Subject: survey rover for the ice sheet

Hello,

We run snow surveys on the Greenland ice sheet and build our own field equipment. Our crews still haul instruments by hand along survey lines. We want a battery-driven four-wheeled rover that drives these lines on its own, logs its position and tows the instruments behind it. We need ten a year.

It must tow a sled of up to 100 kg over level snow, with 250 N at the tow line, and climb 15 degrees without the sled. A working day is 12 hours and 20 km, at 0.6 m/s or more. It works from -25 to +20 °C, in blown snow, from the coast up to 3,000 m. We need 125 mm clear under its belly.

Between sites it rides under a cover on a cargo sled. It may be 1,000 mm long, 800 mm wide and 950 mm high with the antenna on. Ready to drive, it must stay under 110 kg. Two people load it, so no lift may exceed 60 kg; it may be taken apart with hand tools for that.

It carries our satellite receiver (55 x 135 x 200 mm, 1.3 kg, both plugs on the small top face) and antenna (154 mm across, 0.5 kg, 5/8-11 UNC thread, TNC socket). The antenna must be the highest thing on the rover. We must get the day's data out without opening the electronics.

Anyone who walks beside it, on either side, must be able to stop it with a flat gloved hand; allow for a blow of 250 N. When stopped, or with dead batteries, it may creep on a 15-degree slope but must not run away. We must also be able to tow a dead rover home at 1 m/s.

Our workshop is a small jobbing machine shop. It can't make moulds or press tools for this.

Regards

**Design reasoning**

## What the snow asks of each wheel

I estimate 97 kg ready to drive, which is 238 N on each wheel. On a ridge two wheels carry it all, 476 N each. I take rolling resistance in snow as a tenth of the weight, 95 N.

Towing then needs 250 + 95 = 345 N. The 15-degree slope needs 97 x 9.81 x sin 15° = 246 N, plus about 90 N. Both come to about 86 N a wheel, or 16 N m at a radius of 185 mm. Towing also needs a grip of 345 / 952 = 0.36.

## Turning without steered wheels

Steered front wheels would be gentler on the tyres. A 370 x 127 tyre turned 30 degrees reaches 148 mm inboard of its centre. Even at 800 mm overall width, with 18 mm of clearance, that leaves 342 mm between the front wheels. The 430 mm battery box would have to rise from 212 mm to above the tyres at 370 mm. The antenna would then end near 990 mm, over the limit.

So the wheels stay straight and the rover steers by skidding. With a wheelbase of 530 mm, a track of 573 mm and a friction of 0.4, a turn on the spot takes about 0.4 x 238 x 530/573 x 0.185 = 16 N m a wheel.

Two larger motors with chains would also drive four wheels, but one failed motor would stop a side. Each wheel gets its own motor.

## Batteries that give grip

I budget an average of 120 W, which takes 1,440 Wh in 12 hours. Two 12 V, 70 Ah lead gel batteries in series hold 1,680 Wh and weigh 44 kg. A 12 kg lithium pack would cut the rover to 65 kg and raise the grip needed from 0.36 to 0.49. So I chose lead, which the check below overturns for a full day's tow.

The batteries gas, so they don't share a space with the contactor. They stand with the receiver in a foam box on top of the chassis, with walls 45 mm thick. The box loses about 1 W/K, and the batteries store about 40 kJ/K, so they cool with a time constant of about 11 hours.

A moulded box would be some 8 kg lighter, but it needs a mould. This one is routed from foam board and glued. A strap runs round box and chassis, and four pegs keep the box from sliding.

## Wheels without air

A soft tyre filled to 20 kPa at +15 °C keeps only about 3 kPa at -25 °C at the same altitude. I buy tyres with a closed-cell foam insert instead. They give about 7 mm under 238 N.

The rims are two PETG halves, printed solid. A printed ring between the beads backs them, so the rim flanges can clamp: 2 x 0.6 x 1 kN x 0.08 m = 96 N m, against a peak drive torque of 39. That torque needs 0.4 kN of the clamp; what creep and cold leave is to be tested, and if it is less, a longer ring must squeeze the beads harder. Screws tighten on steel spacers and bushes, never on plastic. The bushes also spread the drive: 565 N a bolt over two 8 x 6 mm bushes is 6 MPa on the print.

## From motor to tread

Each 125 W motor gives 0.4 N m at 3,000 rpm. Three planetary stages of 4.25:1 make 77:1, so the wheel gets 0.4 x 76.8 x 0.84 = 26 N m at 39 rpm. The amplifiers allow 39 N m at peak. Against the 16 N m needed, that leaves room for soft patches. Each amplifier gives 7.5 A continuously and 15 A at peak; each drive draws 6.2 and 9.3 A from the supply.

The gearbox should carry almost no wheel load. The axle runs in two 6004 bearings with centres 36 mm apart, in a housing that reaches into the wheel's dish. The wheel's plane lies 38.5 mm outside the outer one, which at 476 N sees 476 x 74.5/36 = 985 N. The side force in a skid turn adds up to 0.4 x 476 x 185/36 = 980 N. The static rating is about 5 kN. A rigid keyed stainless collar joins axle and gearbox. The motor bracket floats 0.2 mm each way until the collar has lined the gearbox up; only then is it screwed tight.

## A flat, sealed chassis

Bracket, gearbox and motor lie in line, and opposite motors end 24 mm apart. That makes the chassis 410 mm wide, 18 mm clear of each tyre. The motor's 57 mm face sets the 60 mm height of the bars. These are 12 mm aluminium 6061-T6, thick enough to take screws in their edges. Floor and lid are 3 mm 5052 sheet, laser cut. Four posts between lid and floor let both sheets share the box's weight.

From the coast to 3,000 m the air pressure drops by 31 kPa. On a sealed lid that is over 8 kN, so a membrane vent lets the chassis breathe. Lip seals, a lid gasket and blind standoffs keep snow out.

## Stopping, creeping and being towed

A stop button stands on each side, 15 mm above the box lid, where a flat hand meets it before the lid. A single one on the left would be 600 mm in from the right tyres' outer faces; each of these is 100 mm in from its own side's. They are wired in series, so either one stops the rover. Each post rises between the wheels and is cranked 160 mm forward. A 250 N blow bends it with 40 N m, or 67 MPa in a 20 x 14 mm tube and about 120 MPa across its screw hole, half of the 240 MPa or so at which 6061-T6 yields.

Spring-applied brakes would hold on a slope, but they need four more units and power to release them on a dead rover. I let the motors feed a 1 ohm, 300 W resistor whenever the stop circuit opens or the battery dies. From full speed it takes about 16 A, or 256 W. The isolator's TOW position disconnects the battery, and the motors' own voltage then holds this brake off up to about 1.2 m/s.

## Antenna and leads

A 10 mm stainless rod carries the antenna to 833 mm. Everything else, apart from its rod, adapter and lead, stays below 710 mm. A cord stays the rod to the strap.

Leads leave the box through a notch under its lid, and those for supply and data plug into the chassis' rear wall. Serial, USB and memory card sockets sit there too. No lead passes through the chassis lid.

## Building and servicing it

1. Screw bars and floor together.
2. Lower each gearmotor in, bring its axle and housing in from outside, and lock the collar before the bracket.
3. Fit electronics, stop posts and chassis lid.
4. Fit the wheels, mast and box, then the batteries, antenna and strap.

A wheel comes off with one M8 screw. To open the chassis, release the strap, unplug the leads, lift the batteries and box off, and unscrew the mast socket and the lid.

## Check against the brief

- **Ten a year, no moulds or press tools:** met; made parts are sawn, machined, laser cut, bent, routed or printed, and the two circuit boards are etched.
- **250 N pull, 100 kg sled, 15 degrees:** met by the drives, with 4 x 26/0.185 = 562 N at the treads against the 345 N needed. Grip on real snow is to be tested, also in a turn under tow; below the 0.37 that the slope needs, the tyres must change.
- **0.6 m/s:** met, 0.73 m/s on the loaded tyre.
- **12 hours and 20 km:** missed at a steady 250 N pull, since 345 N over 20 km takes 1,917 Wh at the treads and the batteries hold 1,680. With a lighter sled it is to be tested: at an average of 120 W only 14% of the nominal charge is spare, and cold takes some of it. A drive draws 149 W to give 106 W, so the full tow needs 1,917 x 149/106 = 2,690 Wh. A lithium pack of that size, plus a reserve for cold, wheel slip and electronics, must replace the lead, with ballast for grip that comes off for lifting; room in the box, price and warm charging have to be worked out.
- **-25 to +20 °C, blown snow, 3,000 m:** to be tested, above all the printed rims under knocks and snow packing in the 8 mm between tyres and box. If they fail, the rims must be machined from aluminium, or the box made narrower.
- **125 mm clearance:** met, about 142 mm under the screw heads on loaded tyres.
- **Size:** met, 900 x 700 x 833 mm.
- **110 kg, and 60 kg a lift:** met by estimate, with 97 kg and 53 kg without batteries. My own goal of 85 kg is missed, largely through the dense foam board.
- **Receiver, and antenna highest:** met, with a 57 x 137 mm pocket for the receiver, and the antenna's top at 833 mm, above everything else.
- **Driving lines on its own, logging position:** to be tested. A microcontroller board reads the receiver, commands the four amplifiers and writes to the memory card. The software for this isn't shown here and has to be ready first.
- **Data without opening:** met, the memory card sits under a cap on the outside of the rear wall.
- **Stop from either side, 250 N:** met by calculation, with a button on each side, 100 mm in from the tyres' outer faces.
- **No runaway:** missed after a single fault in the brake, and to be tested without one. On 15 degrees the resistor takes an estimated 57 W, or 7.5 A, which means a creep of about 0.36 m/s. Nothing holds the rover fully still, so each one comes with a chock for parking on a slope. One resistor, with one breaker and one thermal cut-out, serves all four motors; if any of these opens, the brake is gone. A second 1 ohm resistor with its own breaker, cut-out and switch must work in parallel, so that either alone limits the creep; its room in the chassis and the harder braking with both have to be worked out.
- **Towing at 1 m/s:** to be tested, once the makers of motor and gearbox have confirmed the 4,100 rpm that this gives the motors. Above 1.2 m/s the brake returns, so a faster recovery needs a sled.

I haven't yet put the lithium pack and the second resistor into the model that follows. Both hold up its release. The chock is a bought part that is packed with each rover, and isn't in the model either.

design.py (build123d, millimetres) builds the pieces and their assembly, and ends with product, the parts list, where each made piece names the folder of its shop programs. Its other words: bodies: what moves as one, the first standing still; joins: how the copies of a body hold; joints: a tree, each at 0 in the pose drawn; couples: gears, screws, belts and cables; rolls: how it runs on the floor; cables: drawn only; order: each copy with the way it comes from, and how far; show: about six seconds of the product at work; along: threaded on before the wire is fixed; yearly: how many are made in a year; spec: the ratings, loads, sizes and flows of such a product; drives: what moves each axis; unit: two parts of one bought reducer or screw; tolerances: datums, sizes and fits that matter, by piece. Part 1 of 3:

FILE: design.py
"""Polar survey rover: four driven wheels on a flat aluminium chassis, batteries in a foam box, antenna on a mast."""
import math

from build123d import *


# ---------------------------------------------------------------- wheels
TYRE_D, TYRE_W, WIDTH, WHEELBASE = 370, 127, 700, 530
AXLE_X, AXLE_Z, WHEEL_Y = WHEELBASE / 2, TYRE_D / 2, (WIDTH - TYRE_W) / 2
KNOB_ROWS, KNOB_ANGLE = 36, 5
BEAD_D, BEAD_W, BEAD_SQUEEZE = 152.4, 12, 0.8  # six-inch bead seat; a bead is 13 wide, and 12 when clamped
BEAD_RIBS, BEAD_RIB_H = 24, 0.8
# The tyres run without air, on an insert of closed-cell foam (50 kPa at 8%): a wheel gives 7 mm under its 238 N
# A ring between the beads backs them and the insert, and the rim's flanges clamp them against it with about 1 kN:
# 2 beads x 0.6 x 1 kN x 0.08 m = 96 N m against a peak of 39. Its gap is squeezed shut to pass the bead
BEAD_RING_T, BEAD_RING_GAP = 5, 48
RIM_D, RIM_HALF, RIM_LIP, RIM_WALL = 198, 56, 6, 5
DISH_D, DISH_DEPTH = 142, 47  # the dish's mouth lies on the printer's bed and has no blend
RIM_CIRCLE, RIM_SEAT, RIM_START = 112, 20, 30  # three pairs of M4 screws join the halves
RIM_SPACER_D, RIM_POCKET, WASHER_T = 6, 9.6, 0.8  # each pair tightens on a threaded steel spacer, not on the print
HUB_CIRCLE, HUB_SEAT, HUB_START, HUB_POCKET = 46, 10, 90, 13.2  # three M5 bolts hold the halves on the drive flange
BUSH_D, BUSH_GRIP, BUSH_COLLAR_D, BUSH_COLLAR_T = 8, 0.08, 12, 1.5  # they clamp steel bushes, which drive the print with 6 MPa at the peak
PRINT_PLAY = 0.4
BEAD_RING_D = BEAD_D + PRINT_PLAY + 2 * BEAD_RING_T
# name: forward or back, left or right, angle at which the wheel stands
WHEELS = {"front left": (1, 1, 0), "front right": (1, -1, -3), "rear left": (-1, 1, 0), "rear right": (-1, -1, 13)}

# ---------------------------------------------------------------- chassis
# Floor, bars, housings and mast washer are bedded in non-setting sealant, so that they still come apart; the film isn't drawn
CHASSIS_L, CHASSIS_W = 730, 410
BAR_H, BAR_T, SHEET = 60, 12, 3
SHEET_R, EDGE_BREAK = 2, 0.4  # floor and lid have round corners, and their cut edge is broken on both faces
GASKET_T, GASKET_FITTED, GASKET_STOP_D = 3, 2, 7  # a steel ring at each screw stops the squeeze at a third
WALL_L = CHASSIS_W - 2 * BAR_T
FLOOR_TOP = AXLE_Z - BAR_H / 2
FLOOR_Z = FLOOR_TOP - SHEET
POST_D, POST_H = 14, BAR_H + GASKET_FITTED
LID_Z = FLOOR_TOP + POST_H
DECK_Z = LID_Z + SHEET
RAIL_SCREWS = [(k - 2.5) * 132 for k in range(6)]
WALL_SCREWS = [-165, 0, 165]
WALL_X, RAIL_Y, CORNER_Z = (CHASSIS_L - BAR_T) / 2, (CHASSIS_W - BAR_T) / 2, 15
EDGE_SCREWS = [(x, s * RAIL_Y) for s in (1, -1) for x in RAIL_SCREWS] + [(s * WALL_X, y) for s in (1, -1) for y in WALL_SCREWS]
EDGE_THREAD, CORNER_THREAD = 11, 15
POSTS = [(x, y) for x in (125, -125) for y in (98, -98)]
PANEL_T, PANEL_L, PANEL_H, PANEL_Y, PANEL_R = 5, 130, 44, 93, 7  # the wall is thinned for switch and sockets
ISOLATOR_Y, SUPPLY_Y, SERIAL_Y, RECEIVER_Y, USB_Y, CARD_Y = -134, -83, -43, 48, 92, 136
ISOLATOR_D, ISOLATOR_PEG, ISOLATOR_PEG_HOLE, ISOLATOR_PEG_DEPTH = 38, 15, 4.2, 2.5  # a peg keeps it from turning with its key
PANEL_HOLE, SERIAL_HOLE, SERIAL_PITCH = 22.3, 16, 18.3  # IEC 60947 panel hole; MIL-DTL-26482 shell 10
SUPPLY_HOLE, SUPPLY_PITCH, SUPPLY_FLANGE_T, SUPPLY_POLES = 29, 29.4, 3, 10  # MIL-DTL-5015 shell 20
VENT_Y, VENT_D, VENT_PITCH, VENT_THREAD = 176, 12, 1.5, 10  # M12 x 1.5: through a membrane vent the sealed chassis follows altitude and cold

# ---------------------------------------------------------------- stop buttons: one on each side, on a post that rises between the wheels
STOP_PROUD = 15  # its head stands above the box's lid, so that a flat hand drives it through its 5 mm stroke
STOP_X, STOP_Y, STOP_H, STOP_THREAD = -20, 250, 80, 12
STOP_CRANK, STOP_ANGLE, STOP_BEND_R, STOP_NECK = 160, 45, 100, 60  # the post is cranked forward, past the strap and over the front tyre
STOP_FOOT_W, STOP_FOOT_H, STOP_FOOT_L, STOP_FOOT_THREAD = 40, 50, 60, 14
STOP_SCREWS = [(x, y) for x in (13, -13) for y in (16, -16)]
STOP_POST_D, STOP_POST_BORE, STOP_SEAT, STOP_SEAT_DEPTH, STOP_SCREW_Z = 20, 14, 20.1, 28, 11
STOP_WAY_D, STOP_WAY_Z, STOP_WAY_DEPTH = 10, -13, 44  # the lead's way through foot and rail
STOP_NUT_FLATS, STOP_NUT_T = 24, 4  # a lock nut on the post's thread is jammed under the button's housing
STOP_POST_Z, STOP_POST_THREAD = AXLE_Z + STOP_FOOT_H / 2 - STOP_SEAT_DEPTH, STOP_THREAD + STOP_NUT_T + 3
STOP_PEG_HOLE, STOP_PEG_Z = 6.1, AXLE_Z + STOP_SCREW_Z - STOP_POST_Z  # the foot's screw enters the post's wall, and keeps the crank from turning

# ---------------------------------------------------------------- wheel drive: distances from the middle plane
PITCH = {3: 0.5, 4: 0.7, 5: 0.8, 6: 1.0, 8: 1.25, 10: 1.5}
CLEAR = {3: 3.4, 4: 4.5, 5: 5.5, 6: 6.6, 8: 9, 10: 11}
FIT = 0.03  # clearance of pilots and slip fits, taken off the shaft
STAGE = 4.25  # sun 24, planets 27, ring 78 teeth, module 0.5; three stages give 77:1
SUN_D, PLANET_D, RING_D = 12, 13.5, 39
GEARBOX_Y, GEARBOX_D, GEARBOX_L, GEARBOX_PILOT, GEARBOX_CIRCLE = 150, 52, 70, 30, 40
MOTOR_Y, MOTOR_D, MOTOR_L, MOTOR_SQUARE, MOTOR_PITCH, MOTOR_FLANGE = GEARBOX_Y - GEARBOX_L, 56, 68, 57, 47.14, 5  # NEMA 23 face
MOTOR_OUTLET, MOTOR_SHAFT_D, MOTOR_FLAT = 54, 6.35, 0.55
SHAFT_D, SHAFT_L = 14, 28
BRACKET_W, BRACKET_H, BRACKET_L, BRACKET_PLATE, BRACKET_R = 76, 56, CHASSIS_W / 2 - BAR_T - GEARBOX_Y, 8, 4
JOURNAL_D, BEARING_D, BEARING_W, JOURNAL_GRIP = 20, 42, 12, 0.01  # bearing 6004, on the middle of k6
HOUSING_Y, HOUSING_D, HOUSING_BORE, SPIGOT_L = CHASSIS_W / 2, 50, 36, BAR_T + 4
# The bracket floats 0.2 each way on the housing's spigot: the collar is locked first and lines the gearbox up with the axle, then the bracket is screwed tight
BRACKET_ROOM, BRACKET_WINDOW, BRACKET_THREAD = HOUSING_D + 0.4, 26, 12
FLANGE_D, FLANGE_FLATS, FLANGE_T, FLANGE_CIRCLE, RAIL_BORE = 78, 52, 8, 64, HOUSING_D + 0.1
FLANGE_HOLES = [(FLANGE_CIRCLE / 2 * math.cos(math.radians(a)), FLANGE_CIRCLE / 2 * math.sin(math.radians(a))) for a in (30, 150, 210, 330)]
SPACER_D, SPACER_BORE, SPACER_L = 25, 20.2, 24
INNER_Y = HOUSING_Y + 1
OUTER_Y = INNER_Y + BEARING_W + SPACER_L
SLEEVE_Y = OUTER_Y + BEARING_W
# The inboard bearing is fixed between shoulder and circlip; the outboard one's outer ring floats, so the hub screw loads no balls
CLIP_Y, CLIP_D, CLIP_GROOVE, CLIP_T = INNER_Y + BEARING_W + 0.1, 44.5, 1.85, 1.75  # DIN 472, 42 x 1.75
SEAL_Y, SEAL_W = SLEEVE_Y + 3, 7
HOUSING_L = SEAL_Y + SEAL_W - HOUSING_Y
HUB_L, HUB_D, HUB_FLANGE_D, HUB_FLANGE_T = 30, 32, 58, 8  # both bosses are alike: a wheel fits either way round
HUB_Y, CAP_Y, CAP_T = WHEEL_Y - HUB_L / 2, WHEEL_Y + HUB_L / 2, 4
SLEEVE_L, BUSH_L = HUB_Y - SLEEVE_Y, HUB_SEAT - HUB_FLANGE_T / 2
STUB_Y, STUB_L = GEARBOX_Y + SHAFT_L + 1, 24
AXLE_L, AXLE_THREAD = CAP_Y - 1 - STUB_Y, 18
COLLAR_Y, COLLAR_D, COLLAR_L, COLLAR_SCREW = GEARBOX_Y + SHAFT_L, 28, 48, 7
# DIN 6885 keys: width, length, depth in the shaft, depth in the hub
SHAFT_KEY, HUB_KEY = (5, 22, 3, 2.3), (6, 25, 3.5, 2.8)
GEARBOX_KEY_Y, STUB_KEY_Y, HUB_KEY_Y = GEARBOX_Y + 16, STUB_Y + STUB_L / 2, HUB_Y + 14

# ---------------------------------------------------------------- foam box
BOX_X, BOX_L, BOX_W, BOX_R, BOX_FOOT_R = 42, 644, 430, 12, 6
BOX_Z, BAND_Z, LEDGE_Z, SEAM_Z, TOP_Z = 212, 477, 535, 585, 662
BAND, LEDGE_L = 3, 708
BAND_L, BAND_W, BAND_R = BOX_L + 2 * BAND, BOX_W + 2 * BAND, BOX_R + BAND
FOAM_T, REBATE, BOX_FLOOR_T, CHOCK_T = 45, 10, 35, 55
ROOM_L, ROOM_W = BOX_L - 2 * FOAM_T, BOX_W - 2 * FOAM_T
PANEL_Z = DECK_Z + 3  # the walls stand clear of the lid screws
SKIRT_T = (BOX_W - CHASSIS_W) / 2 - 0.5
MOUTH_L, MOUTH_W, MOUTH_R, LIP_H, PLUG_H = ROOM_L - 20, ROOM_W - 20, 12, 8, 12
GROOVE_W, GROOVE_DEPTH, FOAM_CORNER = 40, 4, 6.5
LABEL_L, LABEL_H, LABEL_X, LABEL_DEPTH = 204, 173, -202, 4
END_RIBS, END_RIB_H, END_RIB_DEPTH = (440, 400, 360), 6, 3
LID_EDGE, RECESS_L, RECESS_W, RECESS_R, RECESS_DEPTH = 10, 500, 280, 15, 6
LID_END, LID_STEP = 80, 2  # both ends of the lid's top lie a little lower than its middle
# The way for the leads, which is also the batteries' vent, is in the rim and dips under the lid's plug: the lid fits either way round
NOTCH_W, NOTCH_DEPTH, NOTCH_DIP, NOTCH_DIP_L = 110, 8, 24, 50
PEG_D, PEG_H, PEG_FLOOR, PEG_BORE = 32, 16, 3, 10  # four pegs keep the box from sliding on the deck
PEG_HOLE, PEG_HOLE_DEPTH = PEG_D + 1, PEG_H + 2
LOAD_Z = DECK_Z + BOX_FLOOR_T
BATTERY, BATTERY_X, BATTERY_POST = (170, 260, 204), 95, 100
RECEIVER, RECEIVER_X, COAX_Y, DATA_Y, CASE_R = (55, 135, 200), -228, -32, 32, 8
CASE_PLAY = 2  # round and over the batteries, for the scatter of their cases
HOLD_DOWN_L, HOLD_DOWN_T = 510, 40  # a beam under the lid, alike at both ends, keeps batteries and receiver in their pockets
HOLD_DOWN_H = SEAM_Z - PLUG_H - LOAD_Z - RECEIVER[2] - CASE_PLAY
HOLD_DOWN_RELIEF, HOLD_DOWN_STEP = 2 * (BATTERY_X + BATTERY[0] / 2 + 10), BATTERY[2] - RECEIVER[2]
STRAP_W, STRAP_T, RATCHET_Y = 25, 1.2, -105

# the stop post's height follows the lid's; its straights, from the foot up
STOP_Z = TOP_Z + STOP_PROUD - STOP_H
STOP_POST_H = STOP_Z + STOP_THREAD - STOP_POST_Z
STOP_SETBACK = STOP_BEND_R * math.tan(math.radians(STOP_ANGLE / 2))
STOP_LEG = STOP_POST_H - STOP_NECK - 2 * STOP_SETBACK - STOP_CRANK / math.tan(math.radians(STOP_ANGLE))
STOP_SLANT = STOP_CRANK / math.sin(math.radians(STOP_ANGLE)) - 2 * STOP_SETBACK
STOP_POST_CORNERS = [(0, 0, 0), (0, 0, STOP_LEG + STOP_SETBACK), (STOP_CRANK, 0, STOP_POST_H - STOP_NECK - STOP_SETBACK), (STOP_CRANK, 0, STOP_POST_H)]

# ---------------------------------------------------------------- mast
MAST_X, MAST_D, FOOT_D = -319, 10, 22
MAST_THREAD, FOOT_THREAD = 14, 21
SOCKET_Z, SOCKET_H, SOCKET_BORE, SOCKET_DEPTH = DECK_Z + 2, 50, 10.1, 36  # the rod stands unthreaded where it bends most
SOCKET_STUD, SOCKET_NECK, SOCKET_RELIEF, SOCKET_SCREW_Z, TOMMY_D, TOMMY_Z = 20, 7.8, 3, 36, 5, 7
MAST_Z = SOCKET_Z + SOCKET_H - SOCKET_DEPTH
ANTENNA_Z, ANTENNA_D, ANTENNA_H = 779, 154, 54
ADAPTER_D, ADAPTER_H, ADAPTER_THREAD = 19, 15, 13
MOUNT_D, MOUNT_PITCH, MOUNT_L, MOUNT_NECK, MOUNT_RELIEF = 15.875, 25.4 / 11, 16, 12.8, 4.15  # 5/8-11 UNC survey mount
MAST_L = ANTENNA_Z - ADAPTER_H + 11 - MAST_Z

# ---------------------------------------------------------------- electrics on the chassis floor
AMPLIFIER, AMPLIFIER_X, AMPLIFIER_Y, AMPLIFIER_HOLES = (129, 76, 25), 125, 148, (116, 64)
AMPLIFIER_PORTS = {"motor": (52, 11), "hall": (52, -15), "supply": (-52, 11), "command": (-52, -15)}
POWER_PLUG, SIGNAL_PLUG, PLUG_Z, PLUG_H_AMP, PLUG_GRIP = (9, 22), (7, 14), 10, 14, 0.02
BOARD_T, BOARD_R, STANDOFF_L, TALL_STANDOFF_L = 1.6, 3, 12, 25
BOARD_Z, SHIELD_Z = FLOOR_Z + STANDOFF_L, FLOOR_Z + TALL_STANDOFF_L
FUSE_BOARD, FUSE_BOARD_AT = (150, 80), (20, -50)
FUSE_HOLES = [(x, y) for x in (-70, 70) for y in (-35, 35)] + [(-3, -35), (-3, 35)]
FUSE_PORTS = {"logic": (-38, -34), "control": (52, 33), "brake": (48, -31), "tow": (61, 20),
              "front left": (15, 30), "front right": (15, -30), "rear left": (-20, 30), "rear right": (-20, -30)}
FUSE_INLETS = {"bus": 0, "feed": -21}  # on the rear edge
# The interface board is a shield: its pins stand in the controller's sockets
INTERFACE, INTERFACE_AT, CONTROLLER_X = (180, 90), (0, 57), -52
INTERFACE_HOLES = [(x, y) for x in (-85, 0, 85) for y in (-40, 40)]
INTERFACE_PORTS = {"rear left heat": (-72, 38), "rear left": (-54, 38), "left stop": (-20, 38), "front left": (54, 38), "front left heat": (72, 38),
                   "rear right heat": (-72, -38), "rear right": (-54, -38), "coil": (-30, -38), "right stop": (-10, -38), "supply": (14, -38), "control": (32, -38),
                   "front right": (54, -38), "front right heat": (72, -38), "card": (-84, 20), "receiver": (-84, 0), "serial": (-84, -18)}
CONTROLLER_AT = (INTERFACE_AT[0] + CONTROLLER_X, INTERFACE_AT[1])
# Arduino Mega 2560: holes, and each socket's middle, columns and rows at a pitch of 0.1 inch
CONTROLLER_HOLES, CONTROLLER_RESTS = [(-36.8, -24.1), (45.7, -24.1), (15.2, 8.9)], [(-35.6, 24.1), (39.4, 24.1)]
PIN, PIN_ROW, SOCKET_TOP = 2.54, 24.13, 8.5
SOCKETS = {"power": ((-13.97, -PIN_ROW), 8, 1), "A0-A7": ((8.89, -PIN_ROW), 8, 1), "A8-A15": ((31.75, -PIN_ROW), 8, 1), "SCL-D8": ((-20.57, PIN_ROW), 10, 1),
           "D7-D0": ((3.81, PIN_ROW), 8, 1), "D14-D21": ((26.67, PIN_ROW), 8, 1), "D22-D53": ((44.45, PIN), 2, 18)}
CONTACTOR_AT, CONTACTOR_EARS = (-145, -50), 60
# The brake resistor lies on thermal paste; the floor, 0.6 m2 of 3 mm sheet counting both faces, is the sink for its 300 W
RESISTOR, RESISTOR_AT, RESISTOR_EARS, RESISTOR_BODY_W = (73, 128, 42), (160, 0), (59, 104), 45
RESISTOR_TERMINAL_Y, RESISTOR_TERMINAL_Z, RESISTOR_TERMINAL_D = 76, 20, 8
CUT_OUT_D, CUT_OUT_H, CUT_OUT_TAB_Y, CUT_OUT_TAB_Z = 16, 10, 16, 8
TOW_CONTACT, TOW_CONTACT_AT = (16, 15, 18), (0, 19.5, 23)  # it is pushed into a seat in the top of the isolator's body
STUD_HOLE, STANDOFF_HOLE, STANDOFF_GRIP, STANDOFF_THREAD = 4, 4.2, 0.08, 6.5  # the standoffs are blind, so that no hole leads through the floor
RESISTOR_HOLES = [(s * RESISTOR_EARS[0] / 2, k * RESISTOR_EARS[1] / 2) for s in (1, -1) for k in (1, 0, -1)]
STUDS = [(sx * AMPLIFIER_X + a * AMPLIFIER_HOLES[0] / 2, sy * AMPLIFIER_Y + b * AMPLIFIER_HOLES[1] / 2)
         for sx, sy, _ in WHEELS.values() for a in (1, -1) for b in (1, -1)]
STUDS += [(CONTACTOR_AT[0], CONTACTOR_AT[1] + s * CONTACTOR_EARS / 2) for s in (1, -1)]
STUDS += [(RESISTOR_AT[0] + x, RESISTOR_AT[1] + y) for x, y in RESISTOR_HOLES]
STANDOFFS = [(at[0] + x, at[1] + y) for at, holes in ((FUSE_BOARD_AT, FUSE_HOLES), (CONTROLLER_AT, CONTROLLER_HOLES + CONTROLLER_RESTS)) for x, y in holes]
SCREWED_STANDOFFS = STANDOFFS[:-len(CONTROLLER_RESTS)]
TALL_STANDOFFS = [(INTERFACE_AT[0] + x, INTERFACE_AT[1] + y) for x, y in INTERFACE_HOLES]
LUG_T, LUG_REACH, LUG_AXIS, WAVE_T = 1, 19, 4, 0.5
CHARGE_LUG_T, CHARGE_LUG_REACH, CHARGE_LUG_AXIS = 0.8, 22, 2.7  # DIN 46237, 6-2.5: the charging leads' own lugs, which lie on the main ones
WRAP_L, WRAP_PITCH, ELBOW_X, ELBOW_RISE = 64, 6.5, 44, 34

CUT = Mode.SUBTRACT
UP = (Align.CENTER, Align.CENTER, Align.MIN)


# ================================================================ features
def outline(*corners, plane=Plane.XZ):
    """A closed outline; by default of (radius, height) corners, to revolve about Z."""
    with BuildSketch(plane) as sketch:
        with BuildLine():
            Polyline(*corners, close=True)
        make_face()
    return sketch.sketch


def rounded(length, width, radius, z=0, at=(0, 0)):
    """A rectangle with round corners at height z."""
    with BuildSketch(Plane.XY.offset(z)) as sketch:
        with Locations(at):
            RectangleRounded(length, width, radius)
    return sketch.sketch


def hexagon(across_flats, z=0, at=((0, 0),)):
    with BuildSketch(Plane.XY.offset(z)) as sketch:
        with Locations(*at):
            RegularPolygon(across_flats / 2, 6, major_radius=False)
    return sketch.sketch


def rod(d, z0, z1, mode=Mode.ADD):
    """A cylinder along Z at each of the current locations."""
    with Locations((0, 0, z0)):
        Cylinder(d / 2, z1 - z0, align=UP, mode=mode)


def block(length, width, z0, z1, mode=Mode.ADD):
    """A box along Z at each of the current locations."""
    with Locations((0, 0, z0)):
        Box(length, width, z1 - z0, align=UP, mode=mode)


def drill_depth(d, depth):
    """How deep the tap drill goes under a blind thread."""
    return depth + math.ceil(3 * PITCH[d])


def tap_drill(d):
    return round(d - PITCH[d] + 0.01, 1)


def blind_thread(d, depth):
    """A blind tapped hole, down from each of the current locations."""
    core, deep = tap_drill(d) / 2, drill_depth(d, depth)
    with BuildPart(mode=Mode.PRIVATE) as hole:
        revolve(outline((0, 0), (d / 2, 0), (d / 2, -depth), (core, -depth), (core, -deep), (0, -deep - core / math.tan(math.radians(59)))), Axis.Z)
    add(hole.part, mode=CUT)


def keyseat(key, shaft_d, z):
    """The outline of a key on the floor of its seat, on the +x side of a shaft."""
    with BuildSketch(Plane.YZ.offset(shaft_d / 2 - key[2])) as sketch:
        with Locations((0, z)):
            SlotOverall(key[1], key[0], rotation=90)
    return sketch.sketch


def keyway(key, bore, z0, z1):
    """A broached keyway on the +x side of a bore."""
    with Locations(((bore / 2 + key[3]) / 2, 0)):
        block(bore / 2 + key[3], key[0], z0, z1, CUT)


def bar_threads(places):
    """M4 holes in both edges of a chassis bar, for floor and lid."""
    with Locations(*[Pos(x, s * BAR_H / 2, BAR_T / 2) * Rot(-90 * s, 0, 0) for x in places for s in (1, -1)]):
        blind_thread(4, EDGE_THREAD)


def end_threads():
    """M5 holes in both ends of a chassis wall, for the rails."""
    with Locations(*[Pos(s * WALL_L / 2, y, BAR_T / 2) * Rot(0, 90 * s, 0) for y in (CORNER_Z, -CORNER_Z) for s in (1, -1)]):
        blind_thread(5, CORNER_THREAD)


def band_outline(length, z, end_grooves=False):
    """The plan of the box's rim and lid, with the strap groove in both sides; under the ledges the ends have one too."""
    with BuildSketch(Plane.XY.offset(z)) as sketch:
        RectangleRounded(length, BAND_W, BAND_R)
        with Locations((0, BAND_W / 2 + 14), (0, -BAND_W / 2 - 14)):
            RectangleRounded(GROOVE_W, 2 * (14 + BAND + GROOVE_DEPTH), FOAM_CORNER, mode=CUT)
        if end_grooves:
            with Locations((length / 2 + 14, 0), (-length / 2 - 14, 0)):
                RectangleRounded(2 * (14 + BAND + GROOVE_DEPTH), GROOVE_W, FOAM_CORNER, mode=CUT)
    return sketch.sketch


def facing(origin, outward):
    """An upright frame: z along outward, y up."""
    return Plane(origin, Vector(0, 0, 1).cross(Vector(outward)), outward).location


# ================================================================ chassis
def side_rail(stop_x):
    """A side rail, with the holes for a stop button's foot at stop_x."""
    with BuildPart() as rail:
        block(CHASSIS_L, BAR_H, 0, BAR_T)
        with Locations((AXLE_X, 0), (-AXLE_X, 0)):
            rod(RAIL_BORE, 0, BAR_T, CUT)
        chamfer(rail.edges().filter_by(GeomType.CIRCLE).group_by(Axis.Z)[-1], 0.5)
        with Locations((AXLE_X, 0), (-AXLE_X, 0)), Locations(*FLANGE_HOLES):
            rod(CLEAR[6], 0, BAR_T, CUT)
        with GridLocations(2 * WALL_X, 2 * CORNER_Z, 2, 2):
            rod(CLEAR[5], 0, BAR_T, CUT)
        bar_threads(RAIL_SCREWS)
        with Locations((stop_x, 0)):
            with Locations(*STOP_SCREWS):
                rod(CLEAR[5], 0, BAR_T, CUT)
            with Locations((0, STOP_WAY_Z)):
                rod(STOP_WAY_D, 0, BAR_T, CUT)
    return rail.part


def make_left_rail():
    return side_rail(-STOP_X)


def make_right_rail():
    return side_rail(STOP_X)


def make_front_wall():
    with BuildPart() as wall:
        block(WALL_L, BAR_H, 0, BAR_T)
        bar_threads(WALL_SCREWS)
        end_threads()
    return wall.part


def make_rear_wall():
    with BuildPart() as wall:
        block(WALL_L, BAR_H, 0, BAR_T)
        for x in (PANEL_Y, -PANEL_Y):
            extrude(rounded(PANEL_L, PANEL_H, PANEL_R, PANEL_T, (x, 0)), BAR_T, mode=CUT)
        with Locations((ISOLATOR_Y, 0), (RECEIVER_Y, 0), (USB_Y, 0), (CARD_Y, 0)):
            rod(PANEL_HOLE, 0, PANEL_T, CUT)
        with Locations((ISOLATOR_Y + ISOLATOR_PEG, 0)):
            rod(ISOLATOR_PEG_HOLE, PANEL_T - ISOLATOR_PEG_DEPTH, PANEL_T, CUT)
        for y, hole, pitch in ((SERIAL_Y, SERIAL_HOLE, SERIAL_PITCH), (SUPPLY_Y, SUPPLY_HOLE, SUPPLY_PITCH)):
            with Locations((y, 0)):
                rod(hole, 0, PANEL_T, CUT)
                with GridLocations(pitch, pitch, 2, 2):
                    rod(3, 0, PANEL_T, CUT)  # M3
        rod(8, 0, BAR_T, CUT)  # M8 for the tow eye
        with Locations((VENT_Y, 0)):
            rod(VENT_D, 0, BAR_T, CUT)  # M12 x 1.5 for the vent
        bar_threads(WALL_SCREWS)
        end_threads()
    return wall.part


def make_floor():
    with BuildPart() as floor:
        extrude(rounded(CHASSIS_L, CHASSIS_W, SHEET_R), SHEET)
        chamfer(floor.faces().filter_by(Plane.XY).edges(), EDGE_BREAK)
        for d, places in ((CLEAR[4], [*EDGE_SCREWS, *POSTS, (MAST_X, 0)]), (STUD_HOLE, STUDS), (STANDOFF_HOLE, STANDOFFS + TALL_STANDOFFS)):
            with Locations(*places):
                rod(d, 0, SHEET, CUT)
    return floor.part


def make_chassis_lid():
    with BuildPart() as lid:
        extrude(rounded(CHASSIS_L, CHASSIS_W, SHEET_R), SHEET)
        chamfer(lid.faces().filter_by(Plane.XY).edges(), EDGE_BREAK)
        for d, places in ((CLEAR[4], EDGE_SCREWS + POSTS), (CLEAR[10], [(MAST_X, 0)])):
            with Locations(*places):
                rod(d, 0, SHEET, CUT)
    return lid.part


def make_lid_gasket():
    with BuildPart() as gasket:
        extrude(rounded(CHASSIS_L, CHASSIS_W, SHEET_R), GASKET_T)
        extrude(rounded(CHASSIS_L - 2 * BAR_T, WALL_L, 2), GASKET_T, mode=CUT)
        with Locations(*EDGE_SCREWS):
            rod(GASKET_STOP_D, 0, GASKET_T, CUT)
    return gasket.part


def make_lid_post():
    with BuildPart() as post:
        rod(POST_D, 0, POST_H)
        chamfer(post.edges().filter_by(GeomType.CIRCLE), 0.5)
        with Locations((0, 0, POST_H), Rot(180, 0, 0)):
            blind_thread(4, EDGE_THREAD)
    return post.part


def make_box_peg():
    with BuildPart() as peg:
        rod(PEG_D, 0, PEG_H)
        chamfer(peg.edges().filter_by(GeomType.CIRCLE).sort_by(Axis.Z)[-1], 2)
        rod(PEG_BORE, PEG_FLOOR, PEG_H, CUT)
        rod(CLEAR[4], 0, PEG_FLOOR, CUT)
    return peg.part


def make_mast_foot():
    with BuildPart() as foot:
        rod(FOOT_D, 0, POST_H)
        chamfer(foot.edges().filter_by(GeomType.CIRCLE), 0.5)
        with Locations((0, 0, POST_H)):
            blind_thread(MAST_D, FOOT_THREAD)
        with Locations(Rot(180, 0, 0)):
            blind_thread(4, EDGE_THREAD)
    return foot.part


def make_stop_foot():
    """z runs outward from the rail, y up."""
    with BuildPart() as foot:
        block(STOP_FOOT_W, STOP_FOOT_H, 0, STOP_FOOT_L)
        with Locations(Pos(0, STOP_FOOT_H / 2, STOP_Y - CHASSIS_W / 2) * Rot(90, 0, 0)):
            rod(STOP_SEAT, 0, STOP_SEAT_DEPTH, CUT)
            rod(STOP_POST_BORE, 0, STOP_WAY_DEPTH, CUT)
        chamfer(foot.edges().filter_by(GeomType.CIRCLE).sort_by(Axis.Y)[-1], 0.5)
        with Locations((0, STOP_WAY_Z)):
            rod(STOP_WAY_D, 0, STOP_Y - CHASSIS_W / 2, CUT)
        with Locations(*[Pos(x, y) * Rot(180, 0, 0) for x, y in STOP_SCREWS]):
            blind_thread(5, STOP_FOOT_THREAD)
        with Locations(Pos(0, STOP_SCREW_Z, STOP_Y - CHASSIS_W / 2) * Rot(0, 90, 0)):
            rod(6, 0, STOP_FOOT_W / 2, CUT)  # M6 for the post's screw
    return foot.part


def make_stop_post():
    with BuildPart() as post:
        with BuildLine() as centre_line:
            FilletPolyline(*STOP_POST_CORNERS, radius=STOP_BEND_R)
        with BuildSketch():
            Circle(STOP_POST_D / 2)  # M20 x 1.5 conduit thread at the top
            Circle(STOP_POST_BORE / 2, mode=CUT)
        sweep(path=centre_line.wire())
        chamfer([end.outer_wire().edge() for end in post.faces().filter_by(Plane.XY)], 0.5)
        with Locations(Pos(0, 0, STOP_PEG_Z) * Rot(0, -90, 0)):
            rod(STOP_PEG_HOLE, -STOP_POST_D / 2, STOP_POST_D / 2, CUT)  # through both walls: the post fits either side of the rover
    return post.part


# ================================================================ wheel drive; z runs outward along the axle
def make_bearing_housing():
    seat, groove = INNER_Y - HOUSING_Y, CLIP_Y - HOUSING_Y
    with BuildPart() as housing:
        rod(HOUSING_D - FIT, -SPIGOT_L, 0)
        rod(FLANGE_D, 0, FLANGE_T)
        rod(HOUSING_D, FLANGE_T, HOUSING_L)
        rod(HOUSING_BORE, -SPIGOT_L, seat, CUT)
        rod(BEARING_D, seat, HOUSING_L, CUT)
        rims = housing.edges().filter_by(GeomType.CIRCLE).group_by(Axis.Z)
        chamfer(rims[-1] + rims[0].sort_by(SortBy.RADIUS)[-1:], 0.8)
        rod(CLIP_D, groove, groove + CLIP_GROOVE, CUT)
        with Locations((0, FLANGE_FLATS / 2 + 10), (0, -FLANGE_FLATS / 2 - 10)):
            block(FLANGE_D, 20, 0, FLANGE_T, CUT)
        with Locations(*FLANGE_HOLES):
            rod(CLEAR[6], 0, FLANGE_T, CUT)
    return housing.part


def make_motor_bracket():
    with BuildPart() as bracket:
        extrude(rounded(BRACKET_W, BRACKET_H, BRACKET_R), BRACKET_L)
        rod(BRACKET_ROOM, BRACKET_PLATE, BRACKET_L, CUT)
        rod(GEARBOX_PILOT, 0, BRACKET_PLATE, CUT)
        chamfer(bracket.edges().filter_by(GeomType.CIRCLE).filter_by(lambda e: abs(e.radius - GEARBOX_PILOT / 2) < 0.01).sort_by(Axis.Z)[0], 0.5)
        block(BRACKET_WINDOW, BRACKET_H, BRACKET_PLATE, BRACKET_L, CUT)  # window for the screw keys
        with PolarLocations(GEARBOX_CIRCLE / 2, 4, 45):
            rod(CLEAR[5], 0, BRACKET_PLATE, CUT)
        with Locations(*[(x, y, BRACKET_L) for x, y in FLANGE_HOLES]):
            blind_thread(6, BRACKET_THREAD)
    return bracket.part


def make_axle():
    shoulder, hub = INNER_Y - STUB_Y, SLEEVE_Y - STUB_Y
    with BuildPart() as axle:
        rod(SHAFT_D - FIT, 0, STUB_L)
        rod(SPACER_D, STUB_L, shoulder)
        rod(JOURNAL_D + JOURNAL_GRIP, shoulder, hub)
        rod(JOURNAL_D - FIT, hub, AXLE_L)
        rims = axle.edges().filter_by(GeomType.CIRCLE).group_by(Axis.Z)
        chamfer(rims[0] + rims[-1], 0.8)
        extrude(keyseat(SHAFT_KEY, SHAFT_D, STUB_KEY_Y - STUB_Y), SHAFT_KEY[0], mode=CUT)
        extrude(keyseat(HUB_KEY, JOURNAL_D, HUB_KEY_Y - STUB_Y), HUB_KEY[0], mode=CUT)
        with Locations((0, 0, AXLE_L)):
            blind_thread(8, AXLE_THREAD)
    return axle.part


def make_collar():
    with BuildPart() as collar:
        rod(COLLAR_D, -COLLAR_L / 2, COLLAR_L / 2)
        rod(SHAFT_D, -COLLAR_L / 2, COLLAR_L / 2, CUT)
        chamfer(collar.edges().filter_by(GeomType.CIRCLE), 0.5)
        keyway(SHAFT_KEY, SHAFT_D, -COLLAR_L / 2, COLLAR_L / 2)
        with Locations(*[Pos(0, 0, z) * Rot(-90, 0, 0) for z in (COLLAR_SCREW, -COLLAR_SCREW)]):
            rod(6, 0, COLLAR_D / 2, CUT)  # M6 for the screw keys
    return collar.part


def spacer(outside, bore, length):
    with BuildPart() as tube:
        rod(outside, 0, length)
        chamfer(tube.edges().filter_by(GeomType.CIRCLE), 0.5)
        rod(bore, 0, length, CUT)
    return tube.part


def make_bearing_spacer():
    return spacer(SPACER_D, SPACER_BORE, SPACER_L)


def make_seal_sleeve():
    return spacer(SPACER_D, SPACER_BORE, SLEEVE_L)


def make_drive_flange():
    inner, outer = -HUB_L / 2, HUB_L / 2
    with BuildPart() as hub:
        rod(HUB_D, inner, outer)
        rod(HUB_FLANGE_D, -HUB_FLANGE_T / 2, HUB_FLANGE_T / 2)
        rod(JOURNAL_D, inner, outer, CUT)
        rims = hub.edges().filter_by(GeomType.CIRCLE)
        chamfer(rims.group_by(Axis.Z)[0] + rims.group_by(Axis.Z)[-1] + rims.group_by(SortBy.RADIUS)[-1], 0.5)
        keyway(HUB_KEY, JOURNAL_D, inner, outer)
        with PolarLocations(HUB_CIRCLE / 2, 3, HUB_START):
            rod(CLEAR[5], -HUB_FLANGE_T / 2, HUB_FLANGE_T / 2, CUT)
    return hub.part


def make_hub_cap():
    with BuildPart() as cap:
        rod(HUB_D, 0, CAP_T)
        chamfer(cap.edges().filter_by(GeomType.CIRCLE).sort_by(Axis.Z)[-1], 1)
        rod(CLEAR[8], 0, CAP_T, CUT)
    return cap.part


def make_hub_bush():
    with BuildPart() as bush:
        rod(BUSH_COLLAR_D, 0, BUSH_COLLAR_T)
        rod(BUSH_D + BUSH_GRIP, -BUSH_L, 0)
        chamfer(bush.edges().filter_by(GeomType.CIRCLE).sort_by(Axis.Z)[0], 0.3)
        rod(CLEAR[5], -BUSH_L, BUSH_COLLAR_T, CUT)
    return bush.part


def make_rim_half():
    """Each half carries one bead of the tyre; two, face to face, clamp the drive flange. z = 0 is where they meet."""
    bore, seat, lip = (HUB_D + PRINT_PLAY) / 2, BEAD_D / 2, RIM_HALF - RIM_LIP
    hub, dish, toe = HUB_FLANGE_D / 2 + 8, RIM_HALF - DISH_DEPTH, lip - BEAD_W
    slope = DISH_DEPTH / (DISH_D / 2 - bore)
    under = lambda r: dish + (r - bore) * slope - 8  # the hidden face of the dish
    with BuildPart() as rim:
        # the bead slides freely along the barrel, and climbs a ramp onto its seat
        body = outline((bore, 0), (seat - 2, 0), (seat - 1, 3), (seat - 1, toe - 10), (seat, toe - 4), (seat, lip), (RIM_D / 2 - 2, lip), (RIM_D / 2, lip + 2),
                       (RIM_D / 2, RIM_HALF - 0.5), (RIM_D / 2 - 0.5, RIM_HALF), (DISH_D / 2, RIM_HALF), (bore, dish))
        revolve(body, Axis.Z)
        with BuildPart(mode=Mode.PRIVATE) as rib:
            extrude(outline((seat - 1, toe), (seat + BEAD_RIB_H, toe + 6), (seat + BEAD_RIB_H, lip), (seat - 1, lip)), 1.25, both=True)
        with PolarLocations(0, BEAD_RIBS):
            add(rib.part)
        # six pockets leave six ribs, three of them with a boss
        with BuildPart(mode=CUT):
            revolve(outline((hub, 0), (seat - 1 - RIM_WALL, 0), (seat - 1 - RIM_WALL, under(seat - 1 - RIM_WALL)), (hub, under(hub))), Axis.Z)
            with PolarLocations(seat / 2, 6, RIM_START):
                block(seat, 4, 0, RIM_HALF, CUT)
            with PolarLocations(RIM_CIRCLE / 2, 3, RIM_START):
                rod(18, 0, RIM_HALF, CUT)
        rod(HUB_FLANGE_D + PRINT_PLAY, 0, HUB_FLANGE_T / 2, CUT)
        for circle, start, hole, pocket, z in ((RIM_CIRCLE, RIM_START, RIM_SPACER_D + 0.3, RIM_POCKET, RIM_SEAT), (HUB_CIRCLE, HUB_START, BUSH_D, HUB_POCKET, HUB_SEAT)):
            with PolarLocations(circle / 2, 3, start):
                rod(pocket, z, RIM_HALF, CUT)
                rod(hole, 0, z, CUT)
    return rim.part


def make_bead_ring():
    bore, half = BEAD_D + PRINT_PLAY, RIM_HALF - RIM_LIP - BEAD_W
    with BuildPart() as bead_ring:
        rod(BEAD_RING_D, -half, half)
        rod(bore, -half, half, CUT)
        chamfer(bead_ring.edges().filter_by(GeomType.CIRCLE), 0.5)
        with Locations((0, bore / 2)):
            block(BEAD_RING_GAP, bore / 2, -half, half, CUT)
    return bead_ring.part


# ================================================================ foam box, routed from board and glued
def make_box_side():
    height = BAND_Z - BOX_Z
    with BuildPart() as side:
        with Locations((0, height / 2)):
            block(BOX_L, height, 0, FOAM_T)
        fillet(side.edges().filter_by(Axis.Y).group_by(Axis.Z)[-1], BOX_R)
        with BuildSketch(Plane.YZ) as section:
            Rectangle(height, FOAM_T, align=Align.MIN)
            fillet(section.vertices().sort_by_distance((0, FOAM_T))[0], BOX_FOOT_R)
        extrude(amount=BOX_L / 2, both=True, mode=Mode.INTERSECT)
        with Locations((0, height / 2)):
            block(GROOVE_W, height, FOAM_T - GROOVE_DEPTH, FOAM_T, CUT)
        extrude(rounded(LABEL_L, 2 * LABEL_H, FOAM_CORNER, FOAM_T, (LABEL_X, 0)), -LABEL_DEPTH, mode=CUT)
        # rebates for the ends, the floor and the chassis
        with Locations((BOX_L / 2, height / 2), (-BOX_L / 2, height / 2)):
            block(2 * FOAM_T, height, 0, REBATE, CUT)
        block(BOX_L, 2 * (LOAD_Z - BOX_Z), 0, REBATE, CUT)
        block(BOX_L, 2 * (PANEL_Z - BOX_Z), 0, FOAM_T - SKIRT_T, CUT)
    return side.part


def make_box_end():
    with BuildPart() as end:
        block(ROOM_W + 2 * REBATE, BAND_Z - PANEL_Z, 0, FOAM_T)
        block(GROOVE_W, BAND_Z - PANEL_Z, FOAM_T - GROOVE_DEPTH, FOAM_T, CUT)
        with Locations(*[(0, z - (PANEL_Z + BAND_Z) / 2) for z in END_RIBS]):
            block(ROOM_W + 2 * REBATE, END_RIB_H, FOAM_T - END_RIB_DEPTH, FOAM_T, CUT)
    return end.part


def make_box_floor():
    with BuildPart() as floor:
        block(ROOM_L, ROOM_W + 2 * REBATE, 0, BOX_FLOOR_T)
        with Locations(*[(x - BOX_X, y) for x, y in POSTS]):
            rod(PEG_HOLE, 0, PEG_HOLE_DEPTH, CUT)
    return floor.part


def make_box_rim():
    with BuildPart() as rim:
        extrude(band_outline(BAND_L, 0, end_grooves=True), LEDGE_Z - BAND_Z)
        extrude(band_outline(LEDGE_L, LEDGE_Z - BAND_Z), SEAM_Z - LEDGE_Z)
        extrude(rounded(ROOM_L - 1, ROOM_W - 1, MOUTH_R + 9.5), -LIP_H)
        extrude(rounded(MOUTH_L, MOUTH_W, MOUTH_R, -LIP_H), SEAM_Z - BAND_Z + LIP_H, mode=CUT)
        for reach, depth in ((LEDGE_L - MOUTH_L, NOTCH_DEPTH), (NOTCH_DIP_L, NOTCH_DIP)):
            extrude(rounded(2 * reach, NOTCH_W, FOAM_CORNER, SEAM_Z - BAND_Z, (-MOUTH_L / 2, 0)), -depth, mode=CUT)
    return rim.part


def make_box_lid():
    height = TOP_Z - SEAM_Z
    with BuildPart() as lid:
        extrude(rounded(LEDGE_L, BAND_W, BAND_R), height)
        fillet(lid.edges().group_by(Axis.Z)[-1], LID_EDGE)
        for side in (1, -1):
            extrude(rounded(GROOVE_W, 2 * (14 + BAND + GROOVE_DEPTH), FOAM_CORNER, 0, (0, side * (BAND_W / 2 + 14))), height, mode=CUT)
        block(GROOVE_W, BAND_W, height - RECESS_DEPTH, height, CUT)
        with GridLocations(LEDGE_L - LID_END, 0, 2, 1):
            block(LID_END, BAND_W, height - LID_STEP, height, CUT)
        extrude(rounded(RECESS_L, RECESS_W, RECESS_R, height), -RECESS_DEPTH, mode=CUT)
        extrude(rounded(MOUTH_L - 1, MOUTH_W - 1, MOUTH_R), -PLUG_H)
    return lid.part


def make_battery_chock():
    with BuildPart() as chock:
        extrude(rounded(ROOM_L - 1, ROOM_W - 1, CASE_R), CHOCK_T)
        for size, x in ((BATTERY, BATTERY_X), (BATTERY, -BATTERY_X), (RECEIVER, RECEIVER_X)):
            extrude(rounded(size[0] + CASE_PLAY, size[1] + CASE_PLAY, CASE_R, 0, (x, 0)), CHOCK_T, mode=CUT)
    return chock.part


def make_hold_down():
    """Its ends reach down to the receiver, its middle is relieved for the taller batteries."""
    with BuildPart() as hold_down:
        block(HOLD_DOWN_L, HOLD_DOWN_H, 0, HOLD_DOWN_T)
        extrude(rounded(HOLD_DOWN_RELIEF, 20, FOAM_CORNER, 0, (0, HOLD_DOWN_STEP - HOLD_DOWN_H / 2 - 10)), HOLD_DOWN_T, mode=CUT)
    return hold_down.part


# ================================================================ mast
def make_mast():
    with BuildPart() as mast:
        rod(MAST_D, 0, MAST_L)  # M10 at the top
        chamfer(mast.edges().filter_by(GeomType.CIRCLE), 1)
    return mast.part


def make_mast_socket():
    with BuildPart() as socket:
        rod(FOOT_D, 0, SOCKET_H)
        rod(SOCKET_NECK, -SOCKET_RELIEF, 0)
        rod(MAST_D, -SOCKET_STUD, -SOCKET_RELIEF)  # M10
        rims = socket.edges().filter_by(GeomType.CIRCLE).group_by(Axis.Z)
        chamfer(rims[0] + rims[-1], 1)
        rod(SOCKET_BORE, SOCKET_H - SOCKET_DEPTH, SOCKET_H, CUT)
        with Locations(Pos(0, 0, SOCKET_SCREW_Z) * Rot(0, -90, 0)):
            rod(6, 0, FOOT_D / 2, CUT)  # M6 for the set screw
        with Locations(Pos(0, 0, TOMMY_Z) * Rot(0, -90, 0)):
            rod(TOMMY_D, -FOOT_D / 2, FOOT_D / 2, CUT)  # for a tommy bar
    return socket.part


def make_antenna_adapter():
    with BuildPart() as adapter:
        rod(ADAPTER_D, -ADAPTER_H, 0)
        rod(MOUNT_NECK, 0, MOUNT_RELIEF)
        rod(MOUNT_D, MOUNT_RELIEF, MOUNT_L)  # 5/8-11 UNC
        rims = adapter.edges().filter_by(GeomType.CIRCLE).group_by(Axis.Z)
        chamfer(rims[-1] + rims[0], 1.5)
        with Locations(Pos(0, 0, -ADAPTER_H) * Rot(180, 0, 0)):
            blind_thread(MAST_D, ADAPTER_THREAD)
    return adapter.part


# ================================================================ circuit boards, bare
def board(size, holes):
    with BuildPart() as pcb:
        extrude(rounded(*size, BOARD_R), BOARD_T)
        with Locations(*holes):
            rod(3.2, 0, BOARD_T, CUT)
    return pcb.part


def make_fuse_board():
    return board(FUSE_BOARD, FUSE_HOLES)


def make_interface_board():
    return board(INTERFACE, INTERFACE_HOLES)


# ================================================================ bought: tyre and strap
TYRE_BEAD, TYRE_FLANGE = BEAD_D / 2 - BEAD_SQUEEZE, RIM_HALF - RIM_LIP + BEAD_SQUEEZE
BEAD_BACK = [(TYRE_BEAD + 7, TYRE_FLANGE - BEAD_W - 1), (TYRE_BEAD + 12, TYRE_FLANGE - 11)]
LINING, LINING_WAYS = [BEAD_BACK[1], (110, TYRE_W / 2 - 12), (134, TYRE_W / 2 - 5), (157, TYRE_W / 2 - 13), (167, 30), (TYRE_D / 2 - 15, 0)], ((1, 0.4), (0, -1))

def make_tyre():
    bead, flange, side, tread = TYRE_BEAD, TYRE_FLANGE, TYRE_W / 2, TYRE_D / 2
    with BuildPart() as tyre:
        with BuildSketch(Plane.XZ):
            with BuildLine():
                Polyline((RIM_D / 2, flange), (bead + 1, flange), (bead, flange - 1), (bead, flange - BEAD_W - 1), *BEAD_BACK)
                Spline((RIM_D / 2, flange), (110, side - 6), (134, side), (160, side - 9), (172, 32), (tread - 10, 0), tangents=((1, 0.5), (0, -1)))
                Spline(*LINING, tangents=LINING_WAYS)
                mirror(about=Plane.XZ)
            make_face()
        revolve(axis=Axis.Z)
        # each row has five knobs in a shallow zigzag
        middle = [(172, -10), (tread, -8), (tread, 8), (172, 10)]
        flank = [(171.5, 14), (tread - 0.5, 16), (tread - 1.5, 33), (168, 35)]
        shoulder = [(167, 38), (tread - 2, 39), (tread - 5, 55), (168, side - 1), (152, side - 1), (151, side - 7)]
        with BuildPart(mode=Mode.PRIVATE) as row:
            for corners, side_, shift in ((middle, 1, 0), (flank, 1, 0.15), (flank, -1, 0.15), (shoulder, 1, 0), (shoulder, -1, 0)):
                start = Plane.XZ.rotated((0, 0, shift * 360 / KNOB_ROWS - KNOB_ANGLE / 2))
                revolve(outline(*[(r, side_ * z) for r, z in corners], plane=start), Axis.Z, KNOB_ANGLE)
        with PolarLocations(0, KNOB_ROWS):
            add(row.part)
    return tyre.part


def make_tyre_insert():
    """It comes in the tyre, and fills it down to the bead ring; free, its section is 4% larger"""
    with BuildPart() as insert:
        with BuildSketch(Plane.XZ):
            with BuildLine():
                Polyline((BEAD_RING_D / 2, 0), (BEAD_RING_D / 2, BEAD_BACK[0][1]), *BEAD_BACK)
                Spline(*LINING, tangents=LINING_WAYS)
                mirror(about=Plane.XZ)
            make_face()
        revolve(axis=Axis.Z)
    return insert.part


def make_strap():
    side, top, bottom = BOX_W / 2 - GROOVE_DEPTH, TOP_Z - RECESS_DEPTH - FLOOR_Z, CHASSIS_W / 2
    with BuildPart() as strap:
        with BuildSketch(Plane.YZ):
            inside = Polygon((bottom, 0), (side, BOX_Z - FLOOR_Z), (side, top), (-side, top), (-side, BOX_Z - FLOOR_Z), (-bottom, 0), align=None)
            offset(amount=STRAP_T)
            add(inside, mode=CUT)
        extrude(amount=STRAP_W / 2, both=True)
    return strap.part


def make_ratchet():
    with BuildPart() as ratchet:
        block(34, 100, 0, 2)
        cheek = outline((-50, 0), (50, 0), (50, 14), (-10, 22), (-24, 37), (-40, 37), (-50, 22), plane=Plane.YZ.offset(15))
        lever = outline((-44, 12), (-20, 12), (54, 24), (54, 34), (-44, 34), plane=Plane.YZ.offset(17))
        extrude(cheek, 2, dir=(1, 0, 0))
        extrude(lever, 2, dir=(1, 0, 0))
        mirror(about=Plane.YZ)
        for y, z, d, length in ((-32, 20, 26, 30), (-32, 20, 12, 42), (46, 29, 10, 38), (42, 8, 6, 34)):  # spool, its pin, grip, anchor bolt
            with Locations(Pos(0, y, z) * Rot(0, 90, 0)):
                Cylinder(d / 2, length)
    return ratchet.part


def make_strap_tail():
    """The spare webbing, wound into a hank and knotted."""
    turns = [((66, -18, 12.5), (0, 0, 0), 44, 15), ((60, -8, 25), (42, -8, 0), 40, 14), ((112, -14, 27), (20, -38, 0), 24, 13),
             ((134, -14, 21), (-15, 20, 10), 20, 15), ((98, -14, 20), (0, 78, 15), 15, 20)]
    with BuildPart() as tail:
        for at, tilt, a, b in turns:
            with BuildSketch(Plane(Pos(at) * Rot(*tilt))):
                Ellipse(a, b)
                Ellipse(a - 2 * STRAP_T, b - 2 * STRAP_T, mode=CUT)
            extrude(amount=STRAP_W / 2, both=True)
        with Locations((22, -18)):
            block(6, 10, 12, 12 + STRAP_T)  # the end that comes off the spool
    return tail.part


# ================================================================ bought: gearbox and motor, teeth drawn as pitch circles
def make_gearbox_housing():
    with BuildPart() as housing:
        rod(GEARBOX_D, -GEARBOX_L, 0)
        rod(GEARBOX_PILOT - FIT, 0, 3)
        extrude(rounded(MOTOR_SQUARE, MOTOR_SQUARE, 4, -GEARBOX_L), 12)
        rod(22, -2, 3, CUT)
        rod(28, -22, -2, CUT)
        rod(RING_D, -GEARBOX_L + 2, -22, CUT)
        rod(38.1, -GEARBOX_L, -GEARBOX_L + 2, CUT)
        with PolarLocations(GEARBOX_CIRCLE / 2, 4, 45):
            rod(5, -10, 0, CUT)
        with GridLocations(MOTOR_PITCH, MOTOR_PITCH, 2, 2):
            rod(4, -GEARBOX_L, -GEARBOX_L + 10, CUT)
    return housing.part


def carrier(top, plate, planets):
    """A carrier plate under top, with three planets on pins."""
    rod(RING_D - 3, top - plate, top)
    with PolarLocations((SUN_D + PLANET_D) / 2, 3):
        rod(6, top - plate - 0.5, top - plate)
        rod(PLANET_D - 0.2, top - plate - 0.5 - planets, top - plate - 0.5)


def make_gearbox_output():
    with BuildPart() as output:
        rod(SHAFT_D - FIT, 3, SHAFT_L)
        chamfer(output.edges().filter_by(GeomType.CIRCLE).sort_by(Axis.Z)[-1], 0.8)
        rod(15 - 2 * FIT, -22.5, 3)
        rod(19, -22.5, -21.1)
        carrier(-22.5, 5, 12)
        extrude(keyseat(SHAFT_KEY, SHAFT_D, GEARBOX_KEY_Y - GEARBOX_Y), SHAFT_KEY[0], mode=CUT)
    return output.part


def make_second_stage():
    with BuildPart() as stage:
        rod(SUN_D, -40.5, -27.7)
        carrier(-40.5, 4, 8)
    return stage.part


def make_first_stage():
    with BuildPart() as stage:
        rod(SUN_D, -53.5, -44.7)
        carrier(-53.5, 3.5, 7)
    return stage.part


def motor_shaft(play, z):
    """The section of the motor's shaft, with its flat."""
    with BuildSketch(Plane.XY.offset(z)) as sketch:
        Circle((MOTOR_SHAFT_D - play) / 2)
        with Locations((MOTOR_SHAFT_D - MOTOR_FLAT - play / 2, 0)):
            Rectangle(MOTOR_SHAFT_D, MOTOR_SHAFT_D, mode=CUT)
    return sketch.sketch


def make_input_sun():
    """It comes loose with the gearbox, and goes on the motor's shaft first: the flat drives it, and retaining compound holds it."""
    with BuildPart() as sun:
        rod(SUN_D, -67, -57.2)
        extrude(motor_shaft(0, -67), 9.8, mode=CUT)
    return sun.part


def ring(bore, outside, width):
    with BuildPart() as part:
        rod(outside, 0, width)
        rod(bore, 0, width, CUT)
    return part.part


def make_gearbox_bearing():
    return ring(15, 28, 7)  # 6902


def make_motor_bearing():
    return ring(8, 22, 7)  # 608


def make_motor_case():
    with BuildPart() as case:
        rod(MOTOR_D, -MOTOR_L, 0)
        chamfer(case.edges().filter_by(GeomType.CIRCLE).sort_by(Axis.Z)[0], 2)
        extrude(rounded(MOTOR_SQUARE, MOTOR_SQUARE, 4), -MOTOR_FLANGE)
        rod(38.1 - FIT, 0, 1.6)
        with Locations((MOTOR_D / 2, 0)):
            block(8, 22, -MOTOR_OUTLET - 4, -MOTOR_OUTLET + 4)  # grommet of the leads
        rod(12, -2, 1.6, CUT)
        rod(22, -65, -2, CUT)
        rod(MOTOR_D - 4, -58, -9, CUT)
        with GridLocations(MOTOR_PITCH, MOTOR_PITCH, 2, 2):
            rod(CLEAR[4], -MOTOR_FLANGE, 0, CUT)
    return case.part


def make_motor_stator():
    with BuildPart() as stator:
        rod(MOTOR_D - 4, -47, -15)
        rod(45, -47, -15, CUT)
        with PolarLocations(18, 6):
            block(10, 7, -47, -15)  # teeth
        with PolarLocations(19, 6):
            block(5, 15, -51, -11)  # coils
        rod(46, -56, -54.5)  # board of the three Hall sensors
        with PolarLocations(20, 3):
            rod(3, -55, -50)
        rod(29, -56, -11, CUT)
    return stator.part


def make_thermal_switch():
    """It is laced to the end turns of a coil."""
    with BuildPart() as switch:
        with Locations((23.25, 0)):
            block(3.5, 10, -53, -47.2)
    return switch.part


def make_motor_rotor():
    with BuildPart() as rotor:
        rod(8 - FIT, -65, 1)
        extrude(motor_shaft(FIT, 1), 11.5)
        rod(11, -57.9, -9.1)
        rod(28, -47, -15)  # four-pole magnet
        rod(27, -56.5, -53.5)  # its Hall ring
    return rotor.part


# ================================================================ bought: antenna, receiver, batteries
JACK = Pos(-26, -12, 13) * Rot(0, 0, 25) * Rot(0, -135, 0)  # the antenna's TNC socket


def make_antenna_base():
    edge = ANTENNA_D / 2 - 2
    with BuildPart() as base:
        revolve(outline((0, 19), (MOUNT_D / 2, 19), (MOUNT_D / 2, 0), (15, 0), (17, 4), (33, 8), (39, 19), (45, 23), (edge - 4, 30), (edge, 34), (edge, 38),
                        (edge - 3, 38), (edge - 4, 33), (43, 26), (0, 26)), Axis.Z)
        with Locations(JACK):
            rod(16, -6, 7)
            rod(11, 7, 16)
    return base.part


def make_antenna_dome():
    edge = ANTENNA_D / 2 - 2
    with BuildPart() as dome:
        with BuildSketch(Plane.XZ):
            with BuildLine():
                Spline((0, ANTENNA_H), (40, ANTENNA_H - 2), (64, ANTENNA_H - 6), (edge, 42), tangents=((1, 0), (0.4, -1)))
                Polyline((edge, 42), (edge, 38), (edge - 3, 38), (edge - 3, 42))
                Spline((edge - 3, 42), (63, ANTENNA_H - 8), (40, ANTENNA_H - 4), (0, ANTENNA_H - 2), tangents=((-1, 1), (-1, 0)))
                Line((0, ANTENNA_H - 2), (0, ANTENNA_H))
            make_face()
        revolve(axis=Axis.Z)
    return dome.part


def make_antenna_bumper():
    with BuildPart() as bumper:
        rod(ANTENNA_D, 34.5, 41.5)
        fillet(bumper.edges().filter_by(GeomType.CIRCLE), 1.5)
        rod(ANTENNA_D - 4, 34.5, 41.5, CUT)
    return bumper.part


def make_antenna_element():
    with BuildPart() as element:
        block(50, 40, 26, 34)  # shielded amplifier
        rod(130, 34, 35.5)  # ground plate
        block(68, 68, 35.5, 41.5)  # L2 patch
        block(50, 50, 41.5, 46.5)  # L1 patch
    return element.part


def make_coax_plug():
    with BuildPart() as plug:
        rod(14.5, 0, 12)
        rod(8, 12, 20)
        rod(11, 0, 8, CUT)
    return plug.part


def make_receiver():
    with BuildPart() as receiver:
        extrude(rounded(RECEIVER[0], RECEIVER[1], CASE_R), RECEIVER[2])
        with Locations((0, COAX_Y), (0, DATA_Y)):
            rod(11, RECEIVER[2], RECEIVER[2] + 9)  # antenna socket; power and serial socket
        extrude(rounded(36, 30, 4, RECEIVER[2]), -1, mode=CUT)  # keypad
    return receiver.part


def make_data_plug():
    with BuildPart() as plug:
        rod(15, 0, 18)
        rod(9, 18, 28)
        rod(11, 0, 8, CUT)
    return plug.part


def make_battery():
    with BuildPart() as battery:
        extrude(rounded(BATTERY[0], BATTERY[1], CASE_R), BATTERY[2])
        extrude(rounded(50, 130, 6, BATTERY[2]), -2, mode=CUT)  # valve cover
        with Locations((0, BATTERY_POST, BATTERY[2]), (0, -BATTERY_POST, BATTERY[2])):
            rod(18, 0, 6)
            rod(6, -8, 6, CUT)
    return battery.part


def make_main_fuse():
    """A cube fuse on a bar that is bolted to the plus post."""
    with BuildPart() as fuse:
        extrude(rounded(60, 20, 5, 0, (20, 0)), LUG_T)
        with Locations((36, 0)):
            block(22, 20, LUG_T, 14)
            rod(6, 14, 25)
        rod(6.4, 0, LUG_T, CUT)
    return fuse.part


def make_ring_lug():
    with BuildPart() as lug:
        rod(12, 0, LUG_T)
        with Locations((7, 0)):
            block(14, 7, 0, LUG_T)
        with Locations(Pos(0, 0, LUG_AXIS) * Rot(0, 90, 0)):
            rod(7.6, 10, LUG_REACH)
        rod(6.4, 0, LUG_T, CUT)
    return lug.part
